Hello,

We sell hobby aircraft through toy shops and online. Our customers want to fly round the house in winter, seeing what the craft sees through video goggles. Please design us a ducted micro FPV quadcopter, sold complete. We plan 30,000 a year. It is a cheap product, so cost matters in every choice.

Ready to fly, it must fit a carry box of 100 x 100 mm inside and 65 mm high, battery lead included, and weigh no more than 28 g. That includes 5 g of camera equipment. We want 3.6 minutes of lively flying on a charge, and thrust of at least 1.5 times the weight on a fresh cell. It flies in dry rooms, among people and furniture, so nothing should reach the blades from the side. It will often fall about 1 m onto carpet.

Customers already own the cells: single lithium polymer sticks, 3.7 V, 205 mAh, 25C, 50 mm long over the cap. Sections run from 11.3 x 5.9 to 12 x 6.5 mm. They have a two-pin plug of 1.25 mm pitch and are charged off the craft. Replacement flight boards bolt to a 25.5 mm square, turned 45 degrees to the nose. Our canopy, for flying without the camera, hooks on two 1.3 mm pins, one each side, 47.4 mm over their tips.

The goggles receive analogue video at 5.8 GHz on 40 channels, with circularly polarised antennas. The law allows us 25 mW. We want a usable picture at 30 m indoors. In brisk flight the nose hangs about 10 degrees down, and the picture should then look level.

A customer should be able to change a motor or a propeller at home without soldering.

We assemble ourselves and buy from the usual trade suppliers: toolmakers, plastic and rubber moulders, press shops, machinists, die casters, printers, board assemblers, platers and catalogue houses.

Regards

**Design reasoning**

**What 205 mAh can lift**

The cell sets the terms. It holds 0.205 Ah x 3.7 V = 0.76 Wh, and at 25C it gives 5.1 A. For 3.6 minutes I may draw 12.6 W on average. I plan on 12 W, which empties the cell in 3.8 minutes.

I aim for 25 g, so each rotor hovers at about 6 g and must reach about 10 g at full throttle. Propeller size is the first real choice. For the same thrust, ideal power falls with diameter and torque rises with it. A 25 mm propeller needs 31/25 = 1.24 times the power of a 31 mm one, which cuts the flight to about 3.1 minutes. A 42 mm propeller needs rings 48 mm across round the standard board, and the outline grows to about 102 mm, over the box. I take 31 mm, with four blades.

Brushless motors would need twelve leads and twenty-four transistors. Brushed coreless motors need eight leads and four transistors, and this is a cheap product. I choose the 6 x 15 mm catalogue size with a 0.8 mm shaft, driving directly.

- **Torque:** hover needs about 0.35 mN m at 23,000 rpm. Full throttle needs 0.6 mN m at 30,000 rpm, which is the motor's rating; stall is 1.2 mN m.
- **Voltage:** at 0.55 mN m per ampere and 1.6 ohm, full throttle takes 1.7 V of back-EMF plus 1.1 A x 1.6 ohm, or 3.5 V. A tired cell won't hold that, so full thrust fades during the flight.
- **Current:** four motors at 1.1 A plus camera and logic make 4.8 A, inside the cell's 5.1 A, at which the controller cuts the motors' pulses short.
- **Bearings:** the motor's sintered bushes guide the shaft, and 0.12 N of thrust on its washer is trivial.

**Four rings round a square board**

The board pattern and the rings decide the spacing. The board is 26.6 mm square, turned 45 degrees, and goes in from above between lips 37 mm across. With axes 46 mm apart, a lip comes within 32.5 - 18.5 = 14.0 mm of the middle and the board's edge reaches 13.3 mm, leaving 0.7 mm to the lip and about 0.3 mm to the webs that rise to it. At 45 mm nothing would be left. The outline is 83 mm.

The ring stands from 15.5 to 24.0 mm over the floor, and the blades turn between 19.2 and 23.8 mm, inside it. Tip clearance is about 0.6 mm. The lip flares on a 3.3 mm radius to lead the air in.

The cell could lie above the board, but the camera is there, and the cell's 6.6 mm of room would lift the antenna from 59 to 65.6 mm, over the limit. So it lies lengthwise under the board, where it can also slide to set the balance.

**One moulding that holds by friction**

Separate rings on a plate would add joints and handling to each of 30,000 craft. I make rings, motor sleeves, board posts and cell cage as one injection moulding. Polypropylene is light and bends before it breaks; polycarbonate would weigh a third more. The walls are 0.7 mm. The mould has two plates and no slides, so side windows close on 3 degree slopes and other walls have draft.

Three struts carry each motor. In plan they cover about 65 of the ring's 756 mm², 9 percent; a fourth would add 3 percent. They are 0.8 mm thick, measured level, and 2.1 mm high, and lean with the swirl.

Each sleeve runs down to a domed foot, which is the landing gear. Ribs at 5.92 mm grip the 6 mm can, and a peg sets its depth. Stall torque at the can's 3 mm radius is only 0.4 N; I estimate 11 N to press the motor in. Warm polypropylene relaxes, so the ribs' grip must be tested after hot running. The lead window is 3.3 mm wide at its top and wider below, so the 3.2 mm thick plug passes through.

The cage is 12.1 x 6.6 mm inside and flares at the rear. A fixed slot would either refuse a 6.5 mm cell or drop a 5.9 mm one. A moulded tongue therefore stands 5.6 mm below the upper bars, and every cell bends it by 0.3 to 0.9 mm. I estimate 2.2 N on a 6.0 mm cell. At friction 0.3 on two faces that holds 1.3 N, 25 times the cell's weight.

The propellers are nylon mouldings, 0.5 to 0.65 mm thick in the blade, in two hands. Four flats 0.75 mm apart grip the 0.8 mm shaft, and the blind bore sets the height.

**A camera over the board**

A camera seat moulded into the frame would block the board's way in. A separate ABS mount lies over the board instead, under three of the four board screws. These clamp down to the posts, so the rubber grommets between post flange and mount, or screw head at the rear, are squeezed only from 3.6 to 3.2 mm. The seat tilts 10 degrees up, and foam tape holds the camera.

The camera is two boards in a snap-on ABS case, 21 x 16 x 9 mm: an image sensor behind an M7 lens, and a 25 mW transmitter. The headers have two and three pins, so the sensor board can't go on upside down.

A straight whip would lose half the power into circularly polarised goggles. I use a three-lobed cloverleaf of stamped brass on a stalk that is part of the transmitter board. Each loop measures about 47 mm round, against a wavelength of 51.7 mm, so it must be tuned by measurement.

**Wires, assembly and mending**

Each motor has a pair of 0.6 mm leads. They leave the foot's window, run up under a rubber band and cross below the ring to a socket under the board. The battery lead is 1 mm wire, the thickest that its plug takes, with a bead of sealant at its root. The receiver's aerial hangs out between the front rings.

Motors go in first, then bands, board, motor plugs, mount and screws. The camera is built aside, stuck on and soldered to the board. Propellers and cell come last. To change a propeller, lever under its hub. A motor then unplugs from below, its band slips off, and it is prised up. Pulling the battery plug cuts everything.

**Against the brief**

- **Carry box:** met. 83 mm wide, about 88 mm long over the lead's loop, 59 mm high. That leaves 65 - 59 = 6 mm of height for the legs and antenna guard that falls call for.
- **Mass:** met, at about 25 g of the 28 g allowed, with the cell and the 5 g of camera equipment. Legs and guard may bring it to 26.7 g, which must be checked on the scales.
- **Flight time:** missed on paper, and to be tested. 3.8 minutes uses the whole nominal capacity; a tenth left in the cell makes it 3.4, and 1.7 g of legs and guard, at (26.7 / 25)^1.5 = 1.10 times the power, about 3.1. With these on, the average draw must fall to 0.9 x 0.76 Wh / 0.06 h = 11.4 W, through more efficient propellers or motors.
- **Thrust:** to be tested. I estimate 40 to 48 g, 1.6 to 1.9 times the weight, on a fresh cell, or 1.5 to 1.8 times with 1.7 g of legs and guard.
- **Blades shielded from the side:** met. Their 19.2 to 23.8 mm lies within the ring's 15.5 to 24.0 mm.
- **Falls of 1 m:** missed on paper, and to be tested. Taken as upright and hinged at the ring, one foot's struts reach 30 MPa at 4.4 N, 18 times the craft's weight, and their lean adds to that. Stopping that gently takes 1000 / 17 = 59 mm, more than carpet gives, so a fall square on one foot will bend them. Upside down, the antenna lands first. Legs under the rings must land before the feet, so that the struts carry only their motors, and the antenna needs a plastic guard that keeps the blow off its stalk. Together these may weigh 40 / 1.5 - 25 = 1.7 g, or thrust falls short. Their shapes still have to be worked out. A leg under a ring's outer edge stands 30 mm beyond the webs, where the ring's 0.7 mm wall can twist and let the foot down after all, so the ring needs stiffening within the same 1.7 g. A plain bow over the antenna, on two uprights of 3 x 1.2 mm that rise 35 mm from the camera mount, reaches 30 MPa at 2 x 1.8 mm³ x 30 MPa / 35 mm = 3.1 N from the front, 12 times the craft's weight with legs and guard, so a hard landing could bend it onto the antenna. Its uprights must be deeper or braced.
- **Cells:** all sections fit on paper, but a 12 mm cell has only 0.05 mm a side, so the moulded width and the tongue's grip are to be tested. The plug is rated at 2.5 A at best and lively flight takes 3.3 A, so it runs warm and, once worn, could burn fingers or the cell. A larger plug wouldn't take these cells. The craft mustn't be released until worn plugs pass a heating test over a whole charge at full throttle's 4.8 A, or at a lower current to which its program cuts all but short bursts. Cutting it to 2.5 A wouldn't do: that is bare hover now, and too little with the legs and guard on. If worn plugs fail at every current that flies the craft, the cells need another plug, and that is for you to decide. A hard nose-first stop can slide the cell forward, so the frame needs a ledge ahead of it, still to be drawn.
- **Board pattern and canopy pins:** met. The posts stand on a 25.5 mm square, turned 45 degrees, and the 1.3 mm pins measure 2 x 23.7 = 47.4 mm over their tips.
- **Picture:** the 10 degree tilt is met. The transmitter is planned for 25 mW and 40 channels; its power, its channels and the 30 m range are to be tested with the guard over the antenna. The antenna must also have the same hand as the goggles', left or right; please tell me which.
- **Home repair without soldering:** met for motors and propellers.
- **Cost:** not costed. Moulded and stamped parts suit the volume, but suppliers' prices must be added up before tools are ordered.
- **Sold complete:** open. The hand controller isn't in the model; do you supply it?

The cells have no protection chip. A 6.3 A fuse on the board covers short circuits, and the controller's program must cover low voltage, stall and loss of signal. The pin assignments of the video chips need checking against their data sheets before boards are ordered.

**Hard landings and a hot plug**

The model that follows has none of these changes yet. The legs, the guard, the cell's ledge and the plug's heating test hold up its release. So does the lower draw, unless 3.1 minutes will do for you.

design.py (build123d, millimetres) builds the pieces and their assembly, and ends with product, the parts list, where each made piece names the folder of its shop programs. Its other words: bodies: what moves as one, the first standing still; joins: how the copies of a body hold; joints: a tree, each at 0 in the pose drawn; cables: drawn only; order: each copy with the way it comes from, and how far; show: about six seconds of the product at work; in_place: wound, tied or threaded where it sits; yearly: how many are made in a year; spec: the ratings, loads, sizes and flows of such a product; drives: what moves each axis; tools: tool points with their payload; balances: it walks, flies, swims or balances. Part 1 of 2:

FILE: design.py
"""Ducted micro FPV quadcopter. The nose points to -y, the craft's left side to +x."""
from math import atan2, cos, degrees, hypot, radians, sin, sqrt, tan

from build123d import *


# Rotors: place, sense seen from above (+1 anticlockwise), blade angle
ARM = 23
ROTORS = {
    "front right": (-ARM, -ARM, -1, 58),
    "front left": (ARM, -ARM, 1, 15),
    "rear left": (ARM, ARM, -1, 10),
    "rear right": (-ARM, ARM, 1, 57),
}
CENTRES = [(x, y) for x, y, *_ in ROTORS.values()]

# Frame
WALL = 0.7  # the thinnest that PP fills
DRAFT = 0.6
LEAN = tan(radians(DRAFT))
SHUT_LEAN = tan(radians(3))  # edges of windows and slots, where the mould's halves shut on each other
DUCT_R, LIP_R, DUCT_Z, FLARE_Z, FLARE_R = 16, 18.5, 15.5, 20.8, 3.3
RIM_Z = 23.6  # parting line round the lips
WEB_Z = 18.5  # top of the webs between the ducts
GUSSET_R = (19.05, 18.8)  # the webs rise to the lips: at their top, at the rim
SLEEVE_R, SLEEVE_TOP = 3.03, 18.3
FOOT_T, PEG_D, WINDOW_W, WINDOW_Z = 1.3, 1.4, 3.3, 9.5  # the windows widen downward from WINDOW_W
RIB_R, RIB_W, FOOT_RIB_TOP, RIB_RAMP = 2.96, 0.45, 7, 1.1  # seat for a 6 mm motor
STRUTS, STRUT_T, STRUT_LEAN, STRUT_H = 3, 0.8, 1.0, 2.1
POST_SQUARE = 25.5  # whoop board pattern, turned 45 degrees
POST_R = POST_SQUARE / sqrt(2)
POSTS = [(POST_R, 0), (0, -POST_R), (-POST_R, 0), (0, POST_R)]  # the first three carry the mount
POST_D, STEM_D, PILOT_D, PILOT_DEPTH = 2.4, 2.6, 1.0, 6.1
FLANGE_T, FLANGE_R, SIDE_FLANGE_R = 0.8, 2.5, 3.3
CANOPY_PEG_D, CANOPY_PEG_X = 1.3, 23.7

# Cell: 1S stick of 205 mAh, and its cage, which takes sections from 11.3 x 5.9 to 12 x 6.5
CELL_W, CELL_H, CELL_L, CELL_FRONT = 11.5, 6, 41, -20
CAP_W, CAP_H, CAP_L, CAP_GROOVE_X, CAP_GROOVE_L = 12.2, 6.8, 9, 3.2, 6.5
CAGE_FRONT, CHEEK_Y, STRAP_Y, STRAP_W, STRAP_T, BAR_W, BRACE_END = -7, -5, 3.8, 6.4, 1, 2.2, (8.2, 16.5)
CELL_PLAY, MOUTH, MOUTH_L = 0.6, 1, 1.8  # room round the cell; the rear end flares by MOUTH, as a lead-in
SPRING_L, SPRING_ROOT_W, SPRING_TIP_W, SPRING_NOSE, CELL_GRIP = 5, 9, 4, 0.9, 0.4  # the tongue, and how far the cell bends it
CAGE_PEG_D, CAGE_PEG_X, CAGE_PEG_Z = 1.4, 10, 16.4
CELL_Z = DUCT_Z - CELL_H / 2
STRAP_Z = DUCT_Z - CELL_H - CELL_PLAY
CAGE_X = (CELL_W + CELL_PLAY) / 2
STRAP_FRONT, CAGE_REAR = STRAP_Y - STRAP_W / 2, STRAP_Y + STRAP_W / 2
BAR_Y = CAGE_REAR + 0.4
CHEEK_REAR, CHEEK_LOW = CAGE_REAR + 0.15, STRAP_Z - MOUTH - 2 * STRAP_T
CAGE_CHEEK = [(CHEEK_Y, DUCT_Z), (STRAP_FRONT, STRAP_Z), (STRAP_FRONT, CHEEK_LOW), (CHEEK_REAR - SHUT_LEAN * (DUCT_Z - CHEEK_LOW), CHEEK_LOW), (CHEEK_REAR, DUCT_Z)]
CREST_Y, CREST_Z = STRAP_FRONT - SPRING_L, DUCT_Z - CELL_H + CELL_GRIP
SPRING_TOP = [(STRAP_FRONT + 1, STRAP_Z), (STRAP_FRONT, STRAP_Z), (CREST_Y + SPRING_NOSE / 2, CREST_Z), (CREST_Y - SPRING_NOSE / 2, CREST_Z), (CREST_Y - SPRING_NOSE, CREST_Z - 0.2)]

# Motor 0615, from the underside of its cap
MOTOR_D, MOTOR_L, MOTOR_Z, SHAFT_D, SHAFT_OUT, SHAFT_CHAMFER = 6, 15, 2.8, 0.8, 5.5, 0.15
CAN_BORE, CAP_RIM, TUBE_D, BUSH_D, BUSH_L, TUBE_Z, NOSE_Z = 5.4, 0.6, 2, 1.5, 1.4, 4.3, 15.5
MAGNET_D, CUP_BORE, CUP_D, CUP_Z, PLATE_T, COMMUTATOR_D, BRUSH_Z = 4.2, 4.5, 5.1, 3.2, 0.8, 1.2, 1.6
BAND_Z, BAND_H, BAND_T, LEAD_D = 10.2, 1.2, 0.4, 0.6

# Propeller, from the hub's lower rim
PROP_D, PROP_Z, BLADES, NOSE_HOLE = 31, 19.1, 4, 0.6
PROP_BORE, PROP_FLATS = 0.9, 0.75  # four flats, held to 0.03 each way by plug gauge, grip the 0.8 mm shaft with a thumb's force, and the corners let the air out
PROP_MOUTH, PROP_MOUTH_L, NOSE_DEPTH = 1.2, 1.5, 1.5
PROP_SEAT = MOTOR_Z + MOTOR_L + SHAFT_OUT - PROP_Z
HUB_R, HUB_WAIST, HUB_H, NOSE_R = 3.3, 4.4, 9.2, 0.9
HUB_WALL, HUB_ROOM = 0.7, 5.4
BLADE_T, EDGE_T = 0.65, 0.5  # the thinnest blade that nylon fills
TRAIL_W, TRAIL_Z, CAMBER = -1.9, 0.45, 0.3
# radius, leading edge ahead of the blade's axis, its rise over the trailing edge
BLADE_ROWS = [(2.1, 2.3, 3.4), (4.4, 3.55, 3.85), (6.7, 4.05, 3.9), (9, 4.0, 3.7), (11.3, 3.6, 3.3), (13.6, 3.0, 2.75), (15.9, 2.3, 2.15)]

# Flight board and what holds it
PCB_T, BOARD_SIDE, EAR_R, EAR_GAP = 0.8, 26.6, 2.8, 2.4
GROMMET_D, GROOVE_D, GROMMET_H, GROMMET_FREE = 4.6, 3.4, 3.2, 3.6  # fitted and free height
GROMMET_Z = WEB_Z + FLANGE_T
BOARD_Z = GROMMET_Z + (GROMMET_H - PCB_T) / 2
POST_TOP = GROMMET_Z + GROMMET_H
SCREW_D, SCREW_L, HEAD_D, HEAD_H = 1.2, 4, 4, 0.9

# Plugs (Molex PicoBlade, 2 pins at 1.25), solder pads, the bead on the battery lead and the aerial
PITCH, SOCKET_W, SOCKET_T, SOCKET_H, SOCKET_FLOOR, PIN_D, PIN_HOLE = 1.25, 4.25, 3.2, 4.2, 1.75, 0.32, 0.5
PLUG_W, PLUG_T, PLUG_L, PLUG_NOSE, KEY_W, CONNECTOR_L = 2.95, 2.2, 3.95, 2.95, 1.2, 9
TAIL_L = PCB_T + 0.3  # the sockets' 2.3 mm tails are cropped to this, and end 0.9 under the camera mount
BOOT_Z, FORK_T = 1.4, 0.7
FORK = [(1.1, 1), (1.1, 3), (3, 5.4, 0.3), (1.7, 6.4, 0.3)]  # half of the connector's finger tab
BODY_Y, PLUG_DEPTH = 0.45, SOCKET_H - SOCKET_FLOOR  # the housings lie to one side of the pins
SOCKET_X, SOCKET_Y = 11.3, 3.3
SOCKETS = [(SOCKET_X * x / ARM, SOCKET_Y * y / ARM, degrees(atan2(y, x)) + 90) for x, y in CENTRES]
BATTERY_PADS, BATTERY_HOLE, BATTERY_LEAD_D = [(1.2, 12.6), (-1.2, 12.6)], 0.8, 1.0  # plus, minus; AWG 26, the thickest that the plug takes
RELIEF_AT, RELIEF_L, RELIEF_W, RELIEF_H = (0.2, 13.1), 5, 3.2, 2.2
CAMERA_PADS, CAMERA_LEAD_D, WIRE_HOLE = [(1.2, 10), (-1.2, 10)], 0.8, 0.6
AERIAL_PAD, AERIAL_D = (3, -13.6), 0.5
AERIAL_WAY = [(0, 0, -3.6, 1.2), (-5.8, -2, -3.2, 1.2), (-6.3, -4.4, -2, 2), (-6.4, -9.4, -2.2, 12), (-7.6, -15.4, -1.8, 12), (-11.2, -21.4, -0.4)]  # from its hole, with the bends' radii

# Camera, from the middle of its front face: x across, y rearward, z up
TILT, CAMERA_AT = 10, (0, -4.2, 33.45)
CAMERA = Pos(CAMERA_AT) * Rot(-TILT, 0, 0)
CASE_W, CASE_H, CASE_D, CASE_R, CASE_EDGE = 21, 16, 9, 0.4, 0.3
CASE_WALL, FRONT_T = 1.1, 1.2
OPENING, NOTCH_X, NOTCH_D = 10.2, (-6.5, 0.8), 1.6
SLOT_Z, SLOT_W, SLOT_Y = 2.7, 1, 4.5  # the slots widen from SLOT_W toward the rim
BARB, BARB_LEAD, CATCH_W, CATCH_PLAY, CATCH_PRELOAD = 0.45, 0.55, 2.4, 0.1, 0.06  # a wedge takes up the play, and holds each catch bent by CATCH_PRELOAD
CRUSH, CRUSH_R, CRUSH_X, CRUSH_Y = 0.08, 0.5, 1.7, 5.2  # ribs that pinch the transmitter board's edges
SENSOR_W, SENSOR_H, VTX_W, VTX_H, SENSOR_Y, BOARD_GAP, LEDGE = 17.4, 12.3, 18.5, 13.5, 4.2, 2.5, 0.55
VTX_Y = SENSOR_Y + PCB_T + BOARD_GAP
HEADER_X, HEADER_PITCH, HEADER_PIN_W, HEADER_HOLE = 7.6, 1.27, 0.4, 0.65
SUPPLY_PINS, VIDEO_PINS = 2, 3  # unlike headers, so that the sensor board doesn't go on upside down
VTX_PADS = [(-5.1, 0.4), (-5.1, -2.4)]  # plus and minus
STALK_X, STALK_W, STALK_TOP, TONGUE_W, TIP_W, TIP_H = -2.5, 5, 17, 2.6, 1.8, 1.3
BUTTON_AT, BUTTON_TAB_X = (6.4, 6.4), 3.5
SWITCH_W, SWITCH_L, SWITCH_T, PLUNGER_W, PLUNGER_L, PLUNGER_T, STROKE = 3.5, 2.9, 1.35, 1.7, 0.65, 1.1, 0.2  # Panasonic EVQ-P7
HOLDER_W, HOLDER_H, BARREL_D, BARREL_H = 9.6, 3.9, 8.2, 6
HOLDER_PEGS, HOLDER_PEG_D, HOLDER_PEG_HOLE = [(-3.75, 3.75), (3.75, -3.75)], 0.95, 1.0  # centre the lens on the sensor
LENS_THREAD, LENS_PITCH = 7, 0.35  # M7 board lens
LENS_D, LENS_NECK, LENS_BACK, LENS_HEAD, LENS_FRONT, GLASS_D = 10, 6.2, 3, 7.5, 10.4, 6.4

# Cloverleaf antenna
LOBES, STRIP_T, STRIP_W, BEND_R, ANTENNA_TURN = 3, 0.4, 0.8, 0.5, -18
LOBE_TILT, LOBE_REACH, LOBE_TOP, LOBE_R, CORNER_R, ROOT_Y, FOOT_L = 34, 13.2, 9.6, 12, 0.9, 2.0, 1.3
HUB_GAP, TOP_HUB_R, BASE_HUB_R = 2.5, 1.8, 2.6
HUB_PLAY, HUB_SLOT_R = 0.1, 0.2  # slots key the base on the stalk's tongue and the lobes on its tip
LOBE_DROP = (HUB_GAP - STRIP_T) / sin(radians(LOBE_TILT))  # along the lobe, down to its foot
FOOT_Y = ROOT_Y - LOBE_DROP * cos(radians(LOBE_TILT))

# Camera mount, from its underside
MOUNT_T, MOUNT_EAR_R, MOUNT_BACK, MOUNT_HOLE, DUCT_CLEAR = 1.0, 2.5, 6, 1.6, 19.1
MOUNT_WINDOW = [(8.2, 8), (8.2, -5.6, 1.5), (3.2, -10.6, 2)]
CHEEK_X, CHEEK_RISE = CASE_W / 2 + 0.15, 3.6
CHEEK_FOOT = [(CHEEK_X, -7), (12, -7, 1.2), (15.8, -2.2, 4), (15.8, 4.2, 3), (13.8, MOUNT_BACK - 0.2, 2), (CHEEK_X, MOUNT_BACK - 0.2)]
CHEEK_TOP = [(CHEEK_X + 0.1, 1.2), (11.4, 1.2, 0.5), (11.9, 1.9, 1), (11.9, 8.6, 0.6), (11.4, 9.2, 0.5), (CHEEK_X + 0.1, 9.2)]
CHEEK_POCKET = [(0, [(11.6, -4.6), (14.8, -1.6), (14.8, 3.6), (11.6, 4.6)]), (2.4, [(11.7, -2.2), (12.7, -1.6), (12.7, 2.8), (11.7, 3.2)])]
PAD_T, PAD_W, PAD_Y, PAD_R = 0.5, 20, (1.2, 8.7), 0.5

UP, DOWN = (Align.CENTER, Align.CENTER, Align.MIN), (Align.CENTER, Align.CENTER, Align.MAX)


def rounded(corners, plane=Plane.XY):
    """A polygon; a third number is the radius of that corner."""
    area = sum(a[0] * b[1] - a[1] * b[0] for a, b in zip(corners, corners[1:] + corners[:1]))
    face = Face(Wire.make_polygon([c[:2] for c in (corners if area > 0 else corners[::-1])]))
    for x, y, r in (c for c in corners if len(c) == 3):
        face = face.fillet_2d(r, [face.vertices().sort_by_distance((x, y, 0))[0]])
    return plane * face


def both_sides(half):
    return half + [(-c[0], *c[1:]) for c in reversed(half)]


def inward(x, y):
    """Angle from a rotor to the middle of the craft."""
    return Vector(1, 0).get_signed_angle(Vector(-x, -y), Vector(0, 0, 1))


# ---------------------------------------------------------------- frame
def duct_section(inset, reach):
    """Points of the duct's wall, inset from the bore: its foot, the start of the flare, and the flare out to reach."""
    centre, r = DUCT_R + 0.1 + FLARE_R, FLARE_R - inset
    return [(DUCT_R + inset, DUCT_Z), (centre - r, FLARE_Z), (reach, FLARE_Z + sqrt(r**2 - (centre - reach) ** 2))], r


def duct_room():
    """All that lies inside the middle of a duct's wall."""
    (foot, knee, rim), r = duct_section(WALL / 2, LIP_R - 0.2)
    with BuildPart() as room:
        with BuildSketch(Plane.XZ):
            with BuildLine():
                RadiusArc(knee, rim, r)
                Polyline(rim, (rim[0], RIM_Z + 2), (0, RIM_Z + 2), (0, DUCT_Z), foot, knee)
            make_face()
        revolve(axis=Axis.Z)
    return room.part


def board_well():
    """The room between the ducts, above the webs."""
    with BuildPart() as well:
        with BuildSketch(Plane.XY.offset(WEB_Z)):
            Rectangle(2 * ARM + 4, 2 * ARM + 4)
        extrude(amount=RIM_Z - WEB_Z, taper=-5)
        with Locations([(x, y, WEB_Z) for x, y in CENTRES]):
            Cone(*GUSSET_R, RIM_Z - WEB_Z, align=UP, mode=Mode.SUBTRACT)
    return well.part


def web_section(a, b):
    """The section of an upright web at a, facing b."""
    plane = Plane((*a, 0), x_dir=(a[1] - b[1], b[0] - a[0], 0), z_dir=(b[0] - a[0], b[1] - a[1], 0))
    return rounded(both_sides([(WALL / 2, DUCT_Z), (WALL / 2 + LEAN * (RIM_Z - DUCT_Z), RIM_Z)]), plane)


def strut_planes(x):
    """One strut of each duct points straight out to the side."""
    return [Plane.YZ.rotated((0, 0, (0 if x > 0 else 180) + k * 360 / STRUTS)).offset(SLEEVE_R + WALL / 2) for k in range(STRUTS)]


def bore_r(z):
    return SLEEVE_R + LEAN * (z - MOTOR_Z)


def sleeve_r(z):
    return bore_r(z) + WALL


def sleeve_bore(z0, z1):
    with BuildPart() as bore:
        with Locations((0, 0, z0)):
            Cone(bore_r(z0), bore_r(z1), z1 - z0, align=UP)
    return bore.part


def sleeve_rib(crest):
    """A rib in the sleeve's bore, from the points of its crest; its flanks have draft."""
    (_, z0), (_, z1), root = crest[0], crest[-1], SLEEVE_R + 0.4
    with BuildPart() as rib:
        extrude(rounded([*crest, (root, z1), (root, z0)], Plane.XZ), RIB_W, both=True)
        extrude(rounded(both_sides([(RIB_W / 2 + LEAN * (z1 - z0), z0), (RIB_W / 2, z1)]), Plane.YZ), root + 1, mode=Mode.INTERSECT)
    return rib.part


def sleeve_windows(x, y):
    """Two windows for the leads, one toward the middle of the craft; the floor stays between them."""
    with BuildPart() as windows:
        across = Plane.YZ.rotated((0, 0, inward(x, y)))
        extrude(rounded(both_sides([(WINDOW_W / 2 + SHUT_LEAN * (WINDOW_Z + 1), -1), (WINDOW_W / 2, WINDOW_Z, 0.8)]), across), 5, both=True)
        with Locations((0, 0, -2)):
            Cone(RIB_R - SHUT_LEAN * (WINDOW_Z + 3), RIB_R, WINDOW_Z + 3, align=UP, mode=Mode.SUBTRACT)
    return windows.part


def duct(x, y, sense):
    """A duct with its struts and motor sleeve, about its own axis."""
    (bore_foot, bore_knee, bore_rim), bore_flare = duct_section(0, LIP_R)
    foot_rib = sleeve_rib([(RIB_R - 0.02, FOOT_T + 0.4), (RIB_R + 0.02, FOOT_RIB_TOP - 1.5), (bore_r(FOOT_RIB_TOP) + 0.05, FOOT_RIB_TOP)])
    top_rib = sleeve_rib([(RIB_R, WINDOW_Z - 1), (RIB_R, SLEEVE_TOP - RIB_RAMP), (bore_r(SLEEVE_TOP), SLEEVE_TOP)])
    ribs, windows = ((foot_rib, 55), (top_rib, 20)), sleeve_windows(x, y)
    (foot, knee, rim), r = duct_section(WALL, LIP_R)
    with BuildPart() as part:
        # sleeve on a domed foot, with the peg that the motor stands on
        with BuildSketch(Plane.XZ):
            with BuildLine():
                RadiusArc((sleeve_r(MOTOR_Z), MOTOR_Z), (1.4, 0), 2.9)
                Polyline((1.4, 0), (0, 0), (0, MOTOR_Z), (PEG_D / 2, MOTOR_Z), (PEG_D / 2 + 0.1, FOOT_T), (SLEEVE_R - 0.9, FOOT_T), (bore_r(FOOT_T + 0.5), FOOT_T + 0.5),
                         (bore_r(SLEEVE_TOP - 0.3), SLEEVE_TOP - 0.3), (bore_r(SLEEVE_TOP) + 0.12, SLEEVE_TOP),
                         (sleeve_r(SLEEVE_TOP), SLEEVE_TOP), (sleeve_r(DUCT_Z) + 0.06, DUCT_Z), (sleeve_r(MOTOR_Z), MOTOR_Z))
            make_face()
        revolve(axis=Axis.Z)
        # ribs in the drafted bore hold the can by friction, at its foot and, straight, over the windows; these stand in close pairs, so that the sleeve
        # gives by going oval and a thumb presses the motor in, and they end in a 12 degree lead-in
        for rib, spread in ribs:
            add([Rot(0, 0, inward(x, y) + turn) * rib for turn in (spread, 180 - spread, 180 + spread, -spread)])
        add(windows, mode=Mode.SUBTRACT)
        # ring with a bell mouth
        with BuildSketch(Plane.XZ):
            with BuildLine():
                RadiusArc(bore_knee, bore_rim, bore_flare)
                Line(bore_rim, rim)
                RadiusArc(knee, rim, r)
                Polyline(knee, foot, bore_foot, bore_knee)
            make_face()
        revolve(axis=Axis.Z)
        # struts lean with the swirl under the propeller
        low, high = sense * STRUT_LEAN / 2, -sense * STRUT_LEAN / 2
        vane = [(low - STRUT_T / 2, DUCT_Z), (low + STRUT_T / 2, DUCT_Z), (high + STRUT_T / 2, DUCT_Z + STRUT_H), (high - STRUT_T / 2, DUCT_Z + STRUT_H)]
        for plane in strut_planes(x):
            extrude(rounded(vane, plane), DUCT_R - SLEEVE_R)
    return part.part


def cage_room(grow):
    """The room for the cell, with that share of its walls; it flares at the rear."""
    x, z, spread, past = CAGE_X + grow * WALL, STRAP_Z - grow * STRAP_T, LEAN * (WEB_Z + 1 - STRAP_Z), 0.5
    with BuildPart() as room:
        stations = ((CAGE_FRONT - 1, 0), (CAGE_REAR - MOUTH_L, 0), (CAGE_REAR + past, MOUTH * (1 + past / MOUTH_L)))
        loft([rounded(both_sides([(x + flare + spread, WEB_Z + 1), (x + flare, z - flare, 0.5 + grow * WALL)]), Plane.XZ.offset(-y)) for y, flare in stations], ruled=True)
    return room.part


def cell_spring():
    """A tongue on the strap's front edge, at its free height: it presses the cell up against the bars."""
    with BuildPart() as tongue:
        extrude(rounded(SPRING_TOP + [(y, z - STRAP_T) for y, z in reversed(SPRING_TOP)], Plane.YZ), SPRING_ROOT_W / 2, both=True)
        plan = [(SPRING_ROOT_W / 2, STRAP_FRONT + 1), (SPRING_ROOT_W / 2, STRAP_FRONT), (SPRING_TIP_W / 2, CREST_Y - SPRING_NOSE, 1)]
        extrude(rounded(both_sides(plan)), DUCT_Z, mode=Mode.INTERSECT)
    return tongue.part


def cell_cage():
    outside, inside, tongue = cage_room(1), cage_room(0), cell_spring()
    wall_x = CAGE_X + WALL / 2
    with BuildPart() as cage:
        # a U section with a flared mouth, cut back to a strap between two cheeks
        add(outside)
        add(inside, mode=Mode.SUBTRACT)
        side = CAGE_CHEEK + [(CAGE_REAR + 0.25, WEB_Z), (CAGE_FRONT - 0.6, WEB_Z), (CAGE_FRONT - 0.5, DUCT_Z)]
        extrude(rounded(side, Plane.YZ), CAGE_PEG_X, both=True, mode=Mode.INTERSECT)
        add(tongue)
        # bars over the cell, before and behind the strap; the rear one has a lead-in
        extrude(rounded([(CAGE_FRONT - 0.4, DUCT_Z), (CAGE_FRONT + 0.4, DUCT_Z), (CAGE_FRONT + 0.45, WEB_Z), (CAGE_FRONT - 0.45, WEB_Z)], Plane.YZ), wall_x, both=True)
        bar = [(0, 0), (BAR_W - 0.9, 0), (BAR_W, 0.5), (BAR_W, 1), (0, 1)]
        extrude(rounded([(BAR_Y + y, DUCT_Z + z) for y, z in bar], Plane.YZ), wall_x + MOUTH + 0.1, both=True)
        # a peg on each cheek, between the motor sockets
        for s in (-1, 1):
            with BuildSketch(Plane.YZ.offset(s * wall_x)):
                with Locations((0, CAGE_PEG_Z)):
                    Circle(CAGE_PEG_D / 2)
            extrude(amount=s * (CAGE_PEG_X - wall_x))
    return cage.part


def make_frame():
    wall_x, cage = CAGE_X + WALL / 2, cell_cage()
    webs = [((-8, s * POST_R), (8, s * POST_R)) for s in (-1, 1)] + [((s * POST_R, -8), (s * POST_R, 8)) for s in (-1, 1)]
    webs += [((s * x, y), (s * (x + 5.6), y + t * 5.6)) for s in (-1, 1) for x, y, t in ((wall_x, CAGE_FRONT, -1), (wall_x + MOUTH, CAGE_REAR, 1))]
    webs += [((s * (wall_x + MOUTH), CAGE_REAR), (s * BRACE_END[0], BRACE_END[1])) for s in (-1, 1)]
    with BuildPart(mode=Mode.PRIVATE) as ribs:
        for a, b in webs:
            extrude(web_section(a, b), hypot(b[0] - a[0], b[1] - a[1]))
        add(board_well(), mode=Mode.SUBTRACT)
        with Locations(CENTRES):
            add(duct_room(), mode=Mode.SUBTRACT)
    ducts = [Pos(x, y) * duct(x, y, sense) for x, y, sense, _ in ROTORS.values()]
    with BuildPart() as frame:
        add(ducts + [ribs.part, cage])
        # board posts: stem, flange and pin
        for x, y in POSTS:
            with Locations((x, y, DUCT_Z)):
                Cone(STEM_D / 2 - 0.1, STEM_D / 2, WEB_Z - DUCT_Z, align=UP)
            with Locations((x, y, WEB_Z)):
                Cylinder(SIDE_FLANGE_R if x else FLANGE_R, FLANGE_T, align=UP)
            with Locations((x, y, GROMMET_Z)):
                Cone(POST_D / 2 + 0.04, POST_D / 2, GROMMET_H, align=UP)
        with Locations([(x, y, POST_TOP) for x, y in POSTS]):
            Cone(PILOT_D / 2 - LEAN * PILOT_DEPTH, PILOT_D / 2, PILOT_DEPTH, align=DOWN, mode=Mode.SUBTRACT)
            Cone(PILOT_D / 2 - 0.05, PILOT_D / 2 + 0.15, 0.35, align=DOWN, mode=Mode.SUBTRACT)
        # pegs for the canopy, which is left off
        for s in (-1, 1):
            with BuildSketch(Plane.YZ.offset(s * (POST_R + 1))):
                with Locations((0, WEB_Z)):
                    Circle(CANOPY_PEG_D / 2)
            extrude(amount=s * (CANOPY_PEG_X - POST_R - 1))
    return frame.part


# ---------------------------------------------------------------- propellers
def camber_line(row, w):
    """Height of the blade's middle surface at w ahead of its axis."""
    _, lead, rise = row
    s = (w - TRAIL_W) / (lead - TRAIL_W)
    return TRAIL_Z + rise * s + 4 * CAMBER * s * (1 - s)


def blade_section(row, sense):
    u, lead, rise = row
    steep = hypot(1, rise / (lead - TRAIL_W))
    stations = [(TRAIL_W, EDGE_T), ((TRAIL_W + lead) / 2, BLADE_T), (lead, EDGE_T)]
    back, face = ([(u, sense * w, camber_line(row, w) + side * t * steep / 2) for w, t in stations] for side in (1, -1))
    return Face(Wire([Edge.make_spline(back, parameters=[0, 1, 2]), Edge.make_line(back[-1], face[-1]),
                      Edge.make_spline(face[::-1], parameters=[0, 1, 2]), Edge.make_line(face[0], back[0])]))


def propeller_bore():
    """A blind bore: a long lead-in, the seat with its flats, and a floor that stops on the shaft's end."""
    with BuildPart() as bore:
        Cylinder(PROP_BORE / 2, PROP_SEAT, align=UP)
        Box(PROP_FLATS, PROP_FLATS, PROP_SEAT, align=UP, mode=Mode.INTERSECT)
        Cone(PROP_MOUTH / 2, PROP_FLATS / 2 - 0.05, PROP_MOUTH_L, align=UP)
    return bore.part


def propeller(sense):
    pin = propeller_bore()
    with BuildPart(mode=Mode.PRIVATE) as blade:
        loft([blade_section(row, sense) for row in BLADE_ROWS])
        Cylinder(PROP_D / 2, 4 * HUB_H, rotation=(0, 0, 180), mode=Mode.INTERSECT)
    with BuildPart() as part:
        # bullet hub
        with BuildSketch(Plane.XZ):
            with BuildLine():
                Polyline((NOSE_R, HUB_H), (0, HUB_H), (0, 0), (HUB_R, 0), (HUB_R - LEAN * HUB_WAIST, HUB_WAIST))
                TangentArc((HUB_R - LEAN * HUB_WAIST, HUB_WAIST), (NOSE_R, HUB_H), tangent=(-LEAN, 1))
            make_face()
        revolve(axis=Axis.Z)
        with PolarLocations(0, BLADES):
            add(blade.part)
        # cored out round the shaft's boss
        boss = PROP_MOUTH / 2 + HUB_WALL
        extent = [(boss, 0), (HUB_R - HUB_WALL, 0), (HUB_R - HUB_WALL - 0.15, HUB_WAIST), (boss + 1, HUB_ROOM, 0.3), (boss + 0.1, HUB_ROOM, 0.3)]
        revolve(rounded(extent, Plane.XZ), Axis.Z, mode=Mode.SUBTRACT)
        add(pin, mode=Mode.SUBTRACT)
        # pin hole in the nose
        with Locations((0, 0, HUB_H)):
            Cone(NOSE_HOLE / 2 - 0.03, NOSE_HOLE / 2, NOSE_DEPTH, align=DOWN, mode=Mode.SUBTRACT)
    return part.part


def make_propeller_cw():
    return propeller(-1)


def make_propeller_ccw():
    return propeller(1)


# ---------------------------------------------------------------- motor (bought)
def turned(profile):
    with BuildPart() as part:
        revolve(rounded(profile, Plane.XZ), Axis.Z)
    return part.part


def ring(bore, d, z0, z1):
    return turned([(bore / 2, z0), (d / 2, z0), (d / 2, z1), (bore / 2, z1)])


def make_motor_can():
    """The can, with the bearing tube in its nose."""
    return turned([(CAN_BORE / 2, CAP_RIM), (MOTOR_D / 2, CAP_RIM), (MOTOR_D / 2, MOTOR_L, 0.4), (TUBE_D / 2, MOTOR_L), (TUBE_D / 2, NOSE_Z), (BUSH_D / 2, NOSE_Z),
                   (BUSH_D / 2, TUBE_Z), (TUBE_D / 2, TUBE_Z), (TUBE_D / 2, MOTOR_L - 0.4), (CAN_BORE / 2, MOTOR_L - 0.4)])


def make_motor_magnet():
    return ring(TUBE_D, MAGNET_D, TUBE_Z + 0.3, MOTOR_L - 1.2)


def make_motor_bush():
    return ring(SHAFT_D + 0.03, BUSH_D, 0, BUSH_L)


def make_motor_washer():
    return ring(SHAFT_D, TUBE_D, CUP_Z + PLATE_T, TUBE_Z - 0.05)


def make_motor_cap():
    return turned([(0, 0), (MOTOR_D / 2 - 0.1, 0, 0.2), (MOTOR_D / 2 - 0.1, CAP_RIM), (CAN_BORE / 2, CAP_RIM), (CAN_BORE / 2, CUP_Z - 0.5),
                   (MAGNET_D / 2, CUP_Z - 0.5), (MAGNET_D / 2, 0.9), (0, 0.9)])


def make_motor_brush():
    """A spring leaf from its post in the cap to the commutator."""
    with BuildPart() as part:
        with Locations((COMMUTATOR_D / 2, -1.5, BRUSH_Z)):
            Box(0.1, 2.3, 0.7, align=Align.MIN)
        with Locations((COMMUTATOR_D / 2, -1.8, 0.9)):
            Box(0.4, 0.5, 1.5, align=Align.MIN)
    return part.part


def make_motor_shaft():
    """The shaft, with the commutator and its plate."""
    top = MOTOR_L + SHAFT_OUT
    return turned([(0, 0.95), (SHAFT_D / 2, 0.95), (SHAFT_D / 2, BRUSH_Z - 0.3), (COMMUTATOR_D / 2, BRUSH_Z - 0.3), (COMMUTATOR_D / 2, CUP_Z), (CUP_BORE / 2, CUP_Z),
                   (CUP_BORE / 2, CUP_Z + PLATE_T), (SHAFT_D / 2, CUP_Z + PLATE_T), (SHAFT_D / 2, top - SHAFT_CHAMFER), (SHAFT_D / 2 - SHAFT_CHAMFER, top), (0, top)])


def make_motor_winding():
    return ring(CUP_BORE, CUP_D, CUP_Z, MOTOR_L - 1.4)


def make_wire_band():
    """As stretched round the sleeve and, toward +x, the two leads."""
    r = sleeve_r(BAND_Z)
    with BuildPart() as part:
        for grow, mode in ((BAND_T, Mode.ADD), (0, Mode.SUBTRACT)):
            big, small = r + grow, LEAD_D + 0.2 + grow
            reach = r - 0.05
            c = (big - small) / reach
            s = sqrt(1 - c * c)
            with BuildSketch():
                with BuildLine():
                    ThreePointArc((big * c, big * s), (-big, 0), (big * c, -big * s))
                    ThreePointArc((reach + small * c, small * s), (reach + small, 0), (reach + small * c, -small * s))
                    for side in (-1, 1):
                        Line((big * c, side * big * s), (reach + small * c, side * small * s))
                make_face()
            extrude(amount=BAND_H, mode=mode)
    return part.part


# ---------------------------------------------------------------- flight board, plugs, cell
PINS = [(-PITCH / 2, 0), (PITCH / 2, 0)]  # plus, minus


def socket_pins(x, y, turn):
    return [tuple((Pos(x, y) * Rot(0, 0, turn) * Pos(*pin)).position)[:2] for pin in PINS]


def flight_board_outline():
    with BuildSketch() as outline:
        Rectangle(BOARD_SIDE, BOARD_SIDE, rotation=45)
        with Locations(POSTS):
            Circle(EAR_R)
        fillet(outline.vertices(), 0.6)
        # each ear is open at its tip, to take a grommet
        with PolarLocations(POST_R, len(POSTS)):
            Circle(GROOVE_D / 2, mode=Mode.SUBTRACT)
            with Locations((0.4, 0)):
                Rectangle(EAR_R, EAR_GAP, align=(Align.MIN, Align.CENTER), mode=Mode.SUBTRACT)
    return outline.sketch


def make_flight_board():
    outline = flight_board_outline()
    with BuildPart() as part:
        extrude(outline, PCB_T)
        with Locations([pin for socket in SOCKETS for pin in socket_pins(*socket)]):
            Hole(PIN_HOLE / 2)
        with Locations(BATTERY_PADS):
            Hole(BATTERY_HOLE / 2)
        with Locations(*CAMERA_PADS, AERIAL_PAD):
            Hole(WIRE_HOLE / 2)
    return part.part


def make_grommet():
    """At its free height, about the middle of its groove."""
    bore, r, end = POST_D / 2, GROMMET_D / 2, GROMMET_FREE / 2
    half = [(GROOVE_D / 2, PCB_T / 2), (r, PCB_T / 2), (r, end, 0.4), (bore, end)]
    return turned(half + [(x, -z, *rest) for x, z, *rest in reversed(half)])


def make_screw():
    """Washer head with a cross recess."""
    with BuildPart() as part:
        revolve(rounded([(0, -SCREW_L), (SCREW_D / 2 - 0.25, -SCREW_L), (SCREW_D / 2, 0.4 - SCREW_L), (SCREW_D / 2, 0), (HEAD_D / 2, 0), (HEAD_D / 2, 0.4, 0.15),
                         (1.3, 0.45), (1.1, HEAD_H, 0.3), (0, HEAD_H)], Plane.XZ), Axis.Z)
        for plane in (Plane.XZ, Plane.YZ):
            extrude(rounded(both_sides([(0.8, HEAD_H), (0.25, 0.2)]), plane), 0.16, both=True, mode=Mode.SUBTRACT)
    return part.part


def plug_section():
    """The plug's nose, with the key that lets it in one way round only."""
    with BuildSketch() as section:
        with Locations((0, BODY_Y)):
            Rectangle(PLUG_W, PLUG_T)
            Rectangle(KEY_W, SOCKET_T / 2, align=(Align.CENTER, Align.MIN))
    return section.sketch


def make_motor_socket():
    section = plug_section()
    with BuildPart() as part:
        with Locations((0, BODY_Y)):
            Box(SOCKET_W, SOCKET_T, SOCKET_H, align=UP)
        extrude(Pos(0, 0, SOCKET_FLOOR) * section, PLUG_DEPTH, mode=Mode.SUBTRACT)
        with Locations([(*pin, -TAIL_L) for pin in PINS]):
            Cylinder(PIN_D / 2, TAIL_L + SOCKET_H - 0.3, align=UP)
    return part.part


def make_plug():
    """The crimp housing, from its mating end."""
    section = plug_section()
    with BuildPart() as part:
        extrude(section, PLUG_NOSE)
        chamfer(part.edges().group_by(Axis.Z)[0], 0.2)
        with Locations((0, BODY_Y, PLUG_NOSE)):
            Box(SOCKET_W, SOCKET_T, PLUG_L - PLUG_NOSE, align=UP)
        with Locations(PINS):
            Cylinder(PIN_D / 2, PLUG_DEPTH, align=UP, mode=Mode.SUBTRACT)
    return part.part


def make_lead_relief():
    """A bead of sealant round the battery lead's root; it hangs under z = 0."""
    with BuildPart() as part:
        with BuildSketch():
            SlotOverall(RELIEF_L, RELIEF_W)
        extrude(amount=-RELIEF_H)
        fillet(part.edges().group_by(Axis.Z)[0], RELIEF_W / 2 - 0.2)
    return part.part


def make_aerial():
    """A quarter wave of insulated wire: down from its hole in the board, over the front web and out into the free air between the front ducts."""
    with BuildPart() as part:
        with BuildLine():
            FilletPolyline((0, 0, 0), *[corner[:3] for corner in AERIAL_WAY], radius=[corner[3] for corner in AERIAL_WAY[:-1]])
        with BuildSketch():
            Circle(AERIAL_D / 2)
        sweep()
    return part.part


def make_cell():
    """Along z, from its front end."""
    with BuildPart() as part:
        with BuildSketch():
            RectangleRounded(CELL_W, CELL_H, 1.2)
        extrude(amount=CELL_L)
        fillet(part.edges().group_by(Axis.Z)[0], 0.8)
    return part.part


def make_cell_cap():
    with BuildPart() as part:
        with BuildSketch():
            RectangleRounded(CAP_W, CAP_H, 1)
        extrude(amount=CAP_L)
        fillet(part.edges().group_by(Axis.Z)[-1], 0.5)
        Box(CELL_W - 1.4, CELL_H - 1.4, CAP_L - 1.2, align=UP, mode=Mode.SUBTRACT)
        Box(SOCKET_W, SOCKET_T, CAP_L, align=UP, mode=Mode.SUBTRACT)
        # two grooves in each broad face
        with Locations((0, 0, CAP_L)):
            with GridLocations(2 * CAP_GROOVE_X, CAP_H, 2, 2):
                Box(0.5, 0.6, CAP_GROOVE_L, align=DOWN, mode=Mode.SUBTRACT)
    return part.part


def make_battery_connector():
    """The lead's socket in its moulded boot, with a forked finger tab; from its mouth."""
    section = plug_section()
    with BuildPart() as part:
        for z, w, t in ((BOOT_Z, 5.6, 4.4), (SOCKET_H, 5.8, 4.4), (CONNECTOR_L, 3.2, 2.4)):
            with BuildSketch(Plane.XY.offset(z)):
                with Locations((0, -BODY_Y)):
                    RectangleRounded(w, t, 1)
        loft()
        with Locations((0, -BODY_Y)):
            Box(SOCKET_W + 0.4, SOCKET_T + 0.6, BOOT_Z, align=UP)
        extrude(rounded([*FORK, (0, 4.4, 0.5), *both_sides(FORK)[len(FORK):]], Plane.XY.offset(BOOT_Z)), FORK_T)
        extrude(Pos(0, 0, PLUG_DEPTH) * Rot(180, 0, 0) * section, PLUG_DEPTH, mode=Mode.SUBTRACT)
        with Locations([(*pin, 0.4) for pin in PINS]):
            Cylinder(PIN_D / 2, PLUG_DEPTH, align=UP)
    return part.part


# ---------------------------------------------------------------- camera mount
SEAT = Plane(Pos(0, 0, -POST_TOP) * CAMERA * Pos(0, 0, -CASE_H / 2 - PAD_T))  # the face under the pad


def mount_window():
    with BuildPart() as window:
        extrude(rounded(both_sides(MOUNT_WINDOW)), 5, taper=1)
        split(bisect_by=SEAT.offset(-MOUNT_T), keep=Keep.BOTTOM)
    return window.part


def cheek_pocket(side):
    with BuildPart() as pocket:
        loft([rounded([(side * x, y) for x, y in corners], Plane.XY.offset(z)) for z, corners in CHEEK_POCKET], ruled=True)
    return pocket.part


def make_camera_mount():
    window, pockets = mount_window(), [cheek_pocket(s) for s in (-1, 1)]
    with BuildPart() as part:
        # three ears on a plate that clears the ducts
        with BuildSketch():
            edge = POST_R + MOUNT_EAR_R * sqrt(2)
            add(rounded([(0, -edge, MOUNT_EAR_R), (edge, 0, MOUNT_EAR_R), (edge - MOUNT_BACK, MOUNT_BACK, 2), (MOUNT_BACK - edge, MOUNT_BACK, 2), (-edge, 0, MOUNT_EAR_R)]))
            with Locations(CENTRES):
                Circle(DUCT_CLEAR, mode=Mode.SUBTRACT)
        extrude(amount=MOUNT_T)
        # the seat, tilted up
        front, back = (SEAT.from_local_coords((0, y, 0)) for y in (PAD_Y[0], CASE_D + 0.1))
        seat = [(front.Y - 0.1, 0), (MOUNT_BACK - 0.8, 0), (MOUNT_BACK - 0.9, back.Z + 1.1), (back.Y + 0.25, back.Z + 1.1), (back.Y, back.Z), (front.Y, front.Z)]
        extrude(rounded(seat, Plane.YZ), CHEEK_X + 0.3, both=True)
        # window before and under the seat
        add(window, mode=Mode.SUBTRACT)
        # cheeks that slope down to the side ears
        for s in (-1, 1):
            loft([rounded([(s * x, *rest) for x, *rest in CHEEK_FOOT], Plane.XY.offset(MOUNT_T)),
                  rounded([(s * x, *rest) for x, *rest in CHEEK_TOP], SEAT.offset(PAD_T + CHEEK_RISE))], ruled=True)
        add(pockets, mode=Mode.SUBTRACT)
        with Locations(POSTS[:3]):
            Hole(MOUNT_HOLE / 2)
    return part.part


def make_pad():
    with BuildPart() as part:
        with BuildSketch():
            RectangleRounded(PAD_W, PAD_Y[1] - PAD_Y[0], PAD_R)
        extrude(amount=PAD_T)
    return part.part


# ---------------------------------------------------------------- camera
# The case, the boards and the lens are drawn looking up their own z axis, with the camera's top toward +y.
def case_block(inset, z0, z1):
    """Sections of the case's outside, less inset, at two depths behind its front face."""
    with BuildPart() as block:
        for z in (z0, z1):
            with BuildSketch(Plane.XY.offset(z)):
                shrink = 2 * (inset + LEAN * (CASE_D + z))
                RectangleRounded(CASE_W - shrink, CASE_H - shrink, CASE_R)
        loft(ruled=True)
        fillet(block.edges().group_by(Axis.Z)[-1], CASE_EDGE)
    return block.part


def case_notches():
    """What is cut out of the rear rim: two slots beside each catch, a way for the stalk and one for the button."""
    with BuildPart() as notches:
        for y in (-SLOT_Z, SLOT_Z):
            slot = both_sides([(SLOT_W / 2 + SHUT_LEAN * (CASE_D + 1 - SLOT_Y), -CASE_D - 1), (SLOT_W / 2, -SLOT_Y, 0.3)])
            extrude(rounded([(y + a, *b) for a, *b in slot], Plane.YZ), CASE_W, both=True)
        for x0, x1 in ((STALK_X - STALK_W / 2 - 0.4, STALK_X + STALK_W / 2 + 0.4), (BUTTON_TAB_X - 0.4, CASE_W / 2 - CASE_WALL)):
            way = [(x0, -VTX_Y), (x1, -VTX_Y), (x1 + 3 * SHUT_LEAN, -VTX_Y - 3), (x0 - 3 * SHUT_LEAN, -VTX_Y - 3)]
            extrude(rounded(way, Plane.XZ.offset(-CASE_H / 2)), 2 * CASE_WALL, both=True)
        # the catches' grooves open to the rim in the bottom wall
        with Locations([(s * (CASE_W / 2 - CASE_WALL - 0.55), -CASE_H / 2, -VTX_Y - PCB_T) for s in (-1, 1)]):
            Box(1.1, 4 * CASE_WALL, 3, align=DOWN)
    return notches.part


def case_front_notch():
    with BuildPart() as notch:
        with Locations((NOTCH_X[0], OPENING / 2 - 0.8, 0)):
            Box(NOTCH_X[1] - NOTCH_X[0], CASE_H / 2, NOTCH_D, align=(Align.MIN, Align.MIN, Align.MAX))
    return notch.part


def catch_groove(side, length):
    """Takes a catch's rib away from before the arm's root to its barb, and runs out through the bottom wall.
    The barb's face is a square ledge, with a 45 degree wedge at its root that presses the board forward."""
    wall, front, back, touch = CASE_W / 2 - CASE_WALL, 0.5 - SLOT_Y, -VTX_Y - PCB_T, VTX_W / 2 - CATCH_PRELOAD
    wedge = [(touch - CATCH_PLAY, back - CATCH_PLAY), (wall, back + wall - touch)]
    with BuildPart() as groove:
        loft([rounded([(side * x, z) for x, z in (*wedge, (wall, front + grow), (wall - 1.1 - grow, front + grow), (wall - 1.1 - grow, back - CATCH_PLAY))], Plane.XZ.offset(y))
              for y, grow in ((-CATCH_W / 2, 0), (length - CATCH_W / 2, LEAN * length))], ruled=True)
    return groove.part


def crush_rib():
    """A round rib that is half sunk in the wall, with a lead-in at the rim."""
    back = VTX_Y + PCB_T
    return turned([(0, -CASE_D), (CRUSH_R - 0.3, -CASE_D), (CRUSH_R, -back), (CRUSH_R + LEAN * (back - FRONT_T / 2), -FRONT_T / 2), (0, -FRONT_T / 2)])


def make_camera_case():
    outside, room = case_block(0, -CASE_D, 0), case_block(CASE_WALL, -CASE_D, -FRONT_T)
    notches, front_notch, grooves = case_notches(), case_front_notch(), [catch_groove(s, CASE_H) for s in (-1, 1)]
    inner_x, inner_y = CASE_W / 2 - CASE_WALL, CASE_H / 2 - CASE_WALL
    pinch, rib_x, rib_y = crush_rib(), VTX_W / 2 - CRUSH + CRUSH_R, VTX_H / 2 - CRUSH + CRUSH_R
    with BuildPart() as part:
        add(outside)
        add(room, mode=Mode.SUBTRACT)
        # four ribs guide the sensor board and stop the transmitter board
        with BuildSketch(Plane.XY.offset(-VTX_Y)):
            with GridLocations(2 * HEADER_X, 2 * inner_y - LEDGE + 0.3, 2, 2):
                Rectangle(0.7, LEDGE + 0.3)
        extrude(amount=VTX_Y - FRONT_T / 2, taper=-DRAFT)
        # six crush ribs take the play from round that board
        with Locations((-HEADER_X, -rib_y), (HEADER_X, -rib_y), (-HEADER_X, rib_y), (CRUSH_X, rib_y), (-rib_x, CRUSH_Y), (rib_x, CRUSH_Y)):
            add(pinch)
        # each catch has a barb with a lead-in, which snaps behind the transmitter board
        for s in (-1, 1):
            crest = inner_x - BARB
            rib = [(inner_x + 0.2, -FRONT_T / 2), (crest - 0.08, -FRONT_T / 2), (crest, BARB_LEAD - CASE_D), (inner_x - 0.02, -CASE_D), (inner_x + 0.2, -CASE_D)]
            extrude(rounded([(s * x, z) for x, z in rib], Plane.XZ), CATCH_W / 2, both=True)
        add(grooves, mode=Mode.SUBTRACT)
        add(notches, mode=Mode.SUBTRACT)
        # opening for the lens holder, and the notch over it
        with BuildSketch():
            RectangleRounded(OPENING, OPENING, 1.5)
        extrude(amount=-FRONT_T, mode=Mode.SUBTRACT)
        add(front_notch, mode=Mode.SUBTRACT)
    return part.part


def header_row(pins, x=0):
    return [(x, (k - (pins - 1) / 2) * HEADER_PITCH) for k in range(pins)]


SUPPLY_ROW, VIDEO_ROW = header_row(SUPPLY_PINS, -HEADER_X), header_row(VIDEO_PINS, HEADER_X)
SENSOR_OUTLINE = both_sides([(SENSOR_W / 2, -SENSOR_H / 2, 0.6), (SENSOR_W / 2, SENSOR_H / 2, 0.6)])
VTX_SIDES = both_sides([(VTX_W / 2, -VTX_H / 2, 0.6), (VTX_W / 2, VTX_H / 2, 0.6)])
BUTTON_TAB = [(VTX_W / 2, CASE_H / 2, 0.4), (BUTTON_TAB_X, CASE_H / 2, 0.4), (BUTTON_TAB_X, VTX_H / 2, 0.5)]
STALK_HALF = [(STALK_W / 2, VTX_H / 2, 0.5), (STALK_W / 2, STALK_TOP), (TONGUE_W / 2, STALK_TOP), (TONGUE_W / 2, STALK_TOP + HUB_GAP),
              (TIP_W / 2, STALK_TOP + HUB_GAP), (TIP_W / 2, STALK_TOP + HUB_GAP + TIP_H)]
TRANSMITTER_OUTLINE = VTX_SIDES[:1] + BUTTON_TAB + [(STALK_X + x, *rest) for x, *rest in both_sides(STALK_HALF)] + VTX_SIDES[2:]


def camera_board(outline, holes, hole_d):
    with BuildPart() as part:
        extrude(rounded(outline), PCB_T)
        with Locations(SUPPLY_ROW + VIDEO_ROW):
            Hole(HEADER_HOLE / 2)
        with Locations(holes):
            Hole(hole_d / 2)
    return part.part


def make_sensor_board():
    return camera_board(SENSOR_OUTLINE, HOLDER_PEGS, HOLDER_PEG_HOLE)


def make_transmitter_board():
    return camera_board(TRANSMITTER_OUTLINE, VTX_PADS, WIRE_HOLE)


def header_strip(pins):
    with BuildPart() as part:
        Box(2.1, pins * HEADER_PITCH, BOARD_GAP, align=UP)
        with Locations(header_row(pins)):
            Box(HEADER_PIN_W, HEADER_PIN_W, BOARD_GAP, align=UP, mode=Mode.SUBTRACT)
    return part.part


def make_pin_header():
    return header_strip(VIDEO_PINS)


def make_supply_header():
    return header_strip(SUPPLY_PINS)


def make_header_pin():
    with BuildPart() as part:
        with Locations((0, 0, BOARD_GAP / 2)):
            Box(HEADER_PIN_W, HEADER_PIN_W, BOARD_GAP + 2 * PCB_T + 0.6)
    return part.part


def make_switch():
    """A tact switch that is pressed from its side; it hangs under z = 0."""
    with BuildPart() as part:
        Box(SWITCH_W, SWITCH_L, SWITCH_T, align=DOWN)
        with Locations((0, SWITCH_L / 2 - 0.5 - STROKE, -SWITCH_T / 2)):
            Box(PLUNGER_W + 0.06, 1, PLUNGER_T + 0.06, align=(Align.CENTER, Align.MIN, Align.CENTER), mode=Mode.SUBTRACT)
    return part.part


def make_button():
    """The switch's plunger."""
    with BuildPart() as part:
        with Locations((0, SWITCH_L / 2 - 0.5, -SWITCH_T / 2)):
            Box(PLUNGER_W, PLUNGER_L + 0.5, PLUNGER_T, align=(Align.CENTER, Align.MIN, Align.CENTER))
    return part.part


def make_lens_holder():
    with BuildPart() as part:
        with BuildSketch():
            RectangleRounded(HOLDER_W, HOLDER_W, 1.4)
        extrude(amount=HOLDER_H)
        Cylinder(BARREL_D / 2, BARREL_H, align=UP)
        with BuildSketch():
            RectangleRounded(HOLDER_W - 2.2, HOLDER_W - 2.2, 2)
        extrude(amount=2.2, mode=Mode.SUBTRACT)
        Hole(LENS_THREAD / 2)
        with Locations(HOLDER_PEGS):
            Cylinder(HOLDER_PEG_D / 2, PCB_T - 0.1, align=DOWN)
        chamfer(part.edges().group_by(Axis.Z)[0], 0.2)
    return part.part


def make_lens():
    """The barrel of an M7 lens."""
    return turned([(1.5, LENS_BACK), (LENS_THREAD / 2, LENS_BACK), (LENS_THREAD / 2, BARREL_H + 0.4), (LENS_NECK / 2, BARREL_H + 0.6), (LENS_NECK / 2, LENS_HEAD),
                   (LENS_D / 2, LENS_HEAD, 0.3), (LENS_D / 2, LENS_FRONT, 0.4), (LENS_D / 2 - 1, LENS_FRONT), (GLASS_D / 2 + 0.3, LENS_FRONT - 0.6),
                   (GLASS_D / 2, LENS_FRONT - 0.6), (GLASS_D / 2, LENS_FRONT - 1.6), (1.5, LENS_FRONT - 1.6)])


def make_lens_glass():
    rim = (GLASS_D / 2, LENS_FRONT - 0.8)
    with BuildPart() as part:
        with BuildSketch(Plane.XZ):
            with BuildLine():
                Polyline(rim, (GLASS_D / 2, LENS_FRONT - 1.6), (0, LENS_FRONT - 1.6), (0, LENS_FRONT - 0.1))
                TangentArc((0, LENS_FRONT - 0.1), rim, tangent=(1, 0))
            make_face()
        revolve(axis=Axis.Z)
    return part.part

# ---------------------------------------------------------------- antenna
def hub_slot(width):
    """Corners of a slot for that width of the stalk."""
    x, y = width / 2 + HUB_PLAY, (PCB_T + HUB_PLAY) / 2
    return both_sides([(x, -y, HUB_SLOT_R), (x, y, HUB_SLOT_R)])


def lobe_outline(root, foot):
    """A lobe in its own plane, from root on its leg round to foot on its bow."""
    h = STRIP_W / 2
    return [(h, root), (h, LOBE_TOP - h, CORNER_R - h), (LOBE_REACH - h, LOBE_TOP - h, LOBE_R - h), (LOBE_REACH - h, foot),
            (LOBE_REACH + h, foot), (LOBE_REACH + h, LOBE_TOP + h, LOBE_R + h), (-h, LOBE_TOP + h, CORNER_R + h), (-h, root)]


def make_antenna_lobes():
    """Three lobes, folded up from a small hub; each ends in a flat foot."""
    tilt, outer = radians(LOBE_TILT), BEND_R + STRIP_T
    slope = Plane((0, ROOT_Y + outer * sin(tilt), outer * (1 - cos(tilt))), x_dir=(1, 0, 0), z_dir=(0, -sin(tilt), cos(tilt)))
    foot_z = STRIP_T - HUB_GAP
    section = lambda x, y, z: rounded([(x - STRIP_W / 2, z), (x + STRIP_W / 2, z), (x + STRIP_W / 2, z + STRIP_T), (x - STRIP_W / 2, z + STRIP_T)], Plane.XZ.offset(-y))
    with BuildPart(mode=Mode.PRIVATE) as lobe:
        extrude(section(0, ROOT_Y, 0), ROOT_Y - 1)
        revolve(section(0, ROOT_Y, 0), Axis((0, ROOT_Y, outer), (1, 0, 0)), LOBE_TILT)
        extrude(rounded(lobe_outline(0, -LOBE_DROP), slope), STRIP_T)
        revolve(section(LOBE_REACH, FOOT_Y, foot_z), Axis((0, FOOT_Y, foot_z + outer), (1, 0, 0)), LOBE_TILT)
        extrude(section(LOBE_REACH, FOOT_Y, foot_z), FOOT_L)
    with BuildPart() as part:
        Cylinder(TOP_HUB_R, STRIP_T, align=UP)
        with PolarLocations(0, LOBES, ANTENNA_TURN):
            add(lobe.part)
        extrude(rounded(hub_slot(TIP_W)), STRIP_T, mode=Mode.SUBTRACT)
    return part.part


def antenna_base_outline():
    """Corners of a hub with three arms; each ends in a pad under a lobe's foot."""
    tip = Vector(LOBE_REACH, FOOT_Y - FOOT_L / 2)
    reach, h = tip.length, STRIP_W / 2
    turn = ANTENNA_TURN + Vector(1, 0).get_signed_angle(tip, Vector(0, 0, 1))
    arm = [(BASE_HUB_R + 0.6, -h, 0.8), (reach - 0.9, -h, 0.2), (reach - 0.6, -0.8, 0.2), (reach + 0.6, -0.8, 0.3)]
    arm += [(x, -y, r) for x, y, r in reversed(arm)]
    arm += [((BASE_HUB_R + 0.4) * cos(radians(60)), (BASE_HUB_R + 0.4) * sin(radians(60)), BASE_HUB_R)]
    return [(*tuple(Vector(x, y).rotate(Axis.Z, turn + k * 360 / LOBES))[:2], r) for k in range(LOBES) for x, y, r in arm]


def make_antenna_base():
    with BuildPart() as part:
        extrude(rounded(antenna_base_outline()), STRIP_T)
        extrude(rounded(hub_slot(TONGUE_W)), STRIP_T, mode=Mode.SUBTRACT)
    return part.part


# ---------------------------------------------------------------- places
def facing(depth, x=0, z=0):
    """On the camera, that far behind its front face, with z toward the lens."""
    return CAMERA * Pos(x, depth, z) * Rot(90, 0, 0)


MOTORS = [Pos(x, y, MOTOR_Z) * Rot(0, 0, inward(x, y)) for x, y in CENTRES]
PROPS = [Pos(x, y, PROP_Z) * Rot(0, 0, angle) for x, y, _, angle in ROTORS.values()]
UNDER_BOARD = [Pos(x, y, BOARD_Z) * Rot(0, 0, turn) * Rot(180, 0, 0) for x, y, turn in SOCKETS]
CELL = Pos(0, CELL_FRONT, CELL_Z) * Rot(-90, 0, 0)
CELL_END = CELL_L + CAP_L
CONNECTOR_AT = CELL_END + PLUG_NOSE - PLUG_DEPTH
SWITCH = facing(VTX_Y + PCB_T, *BUTTON_AT)
ANTENNA = CAMERA * Pos(STALK_X, VTX_Y + PCB_T / 2, STALK_TOP)

if __name__ == "__main__":
    can, magnet, bush, washer, cap, brush = make_motor_can(), make_motor_magnet(), make_motor_bush(), make_motor_washer(), make_motor_cap(), make_motor_brush()
    shaft, winding, band, cw, ccw = make_motor_shaft(), make_motor_winding(), make_wire_band(), make_propeller_cw(), make_propeller_ccw()
    socket, plug, grommet, screw, pin = make_motor_socket(), make_plug(), make_grommet(), make_screw(), make_header_pin()
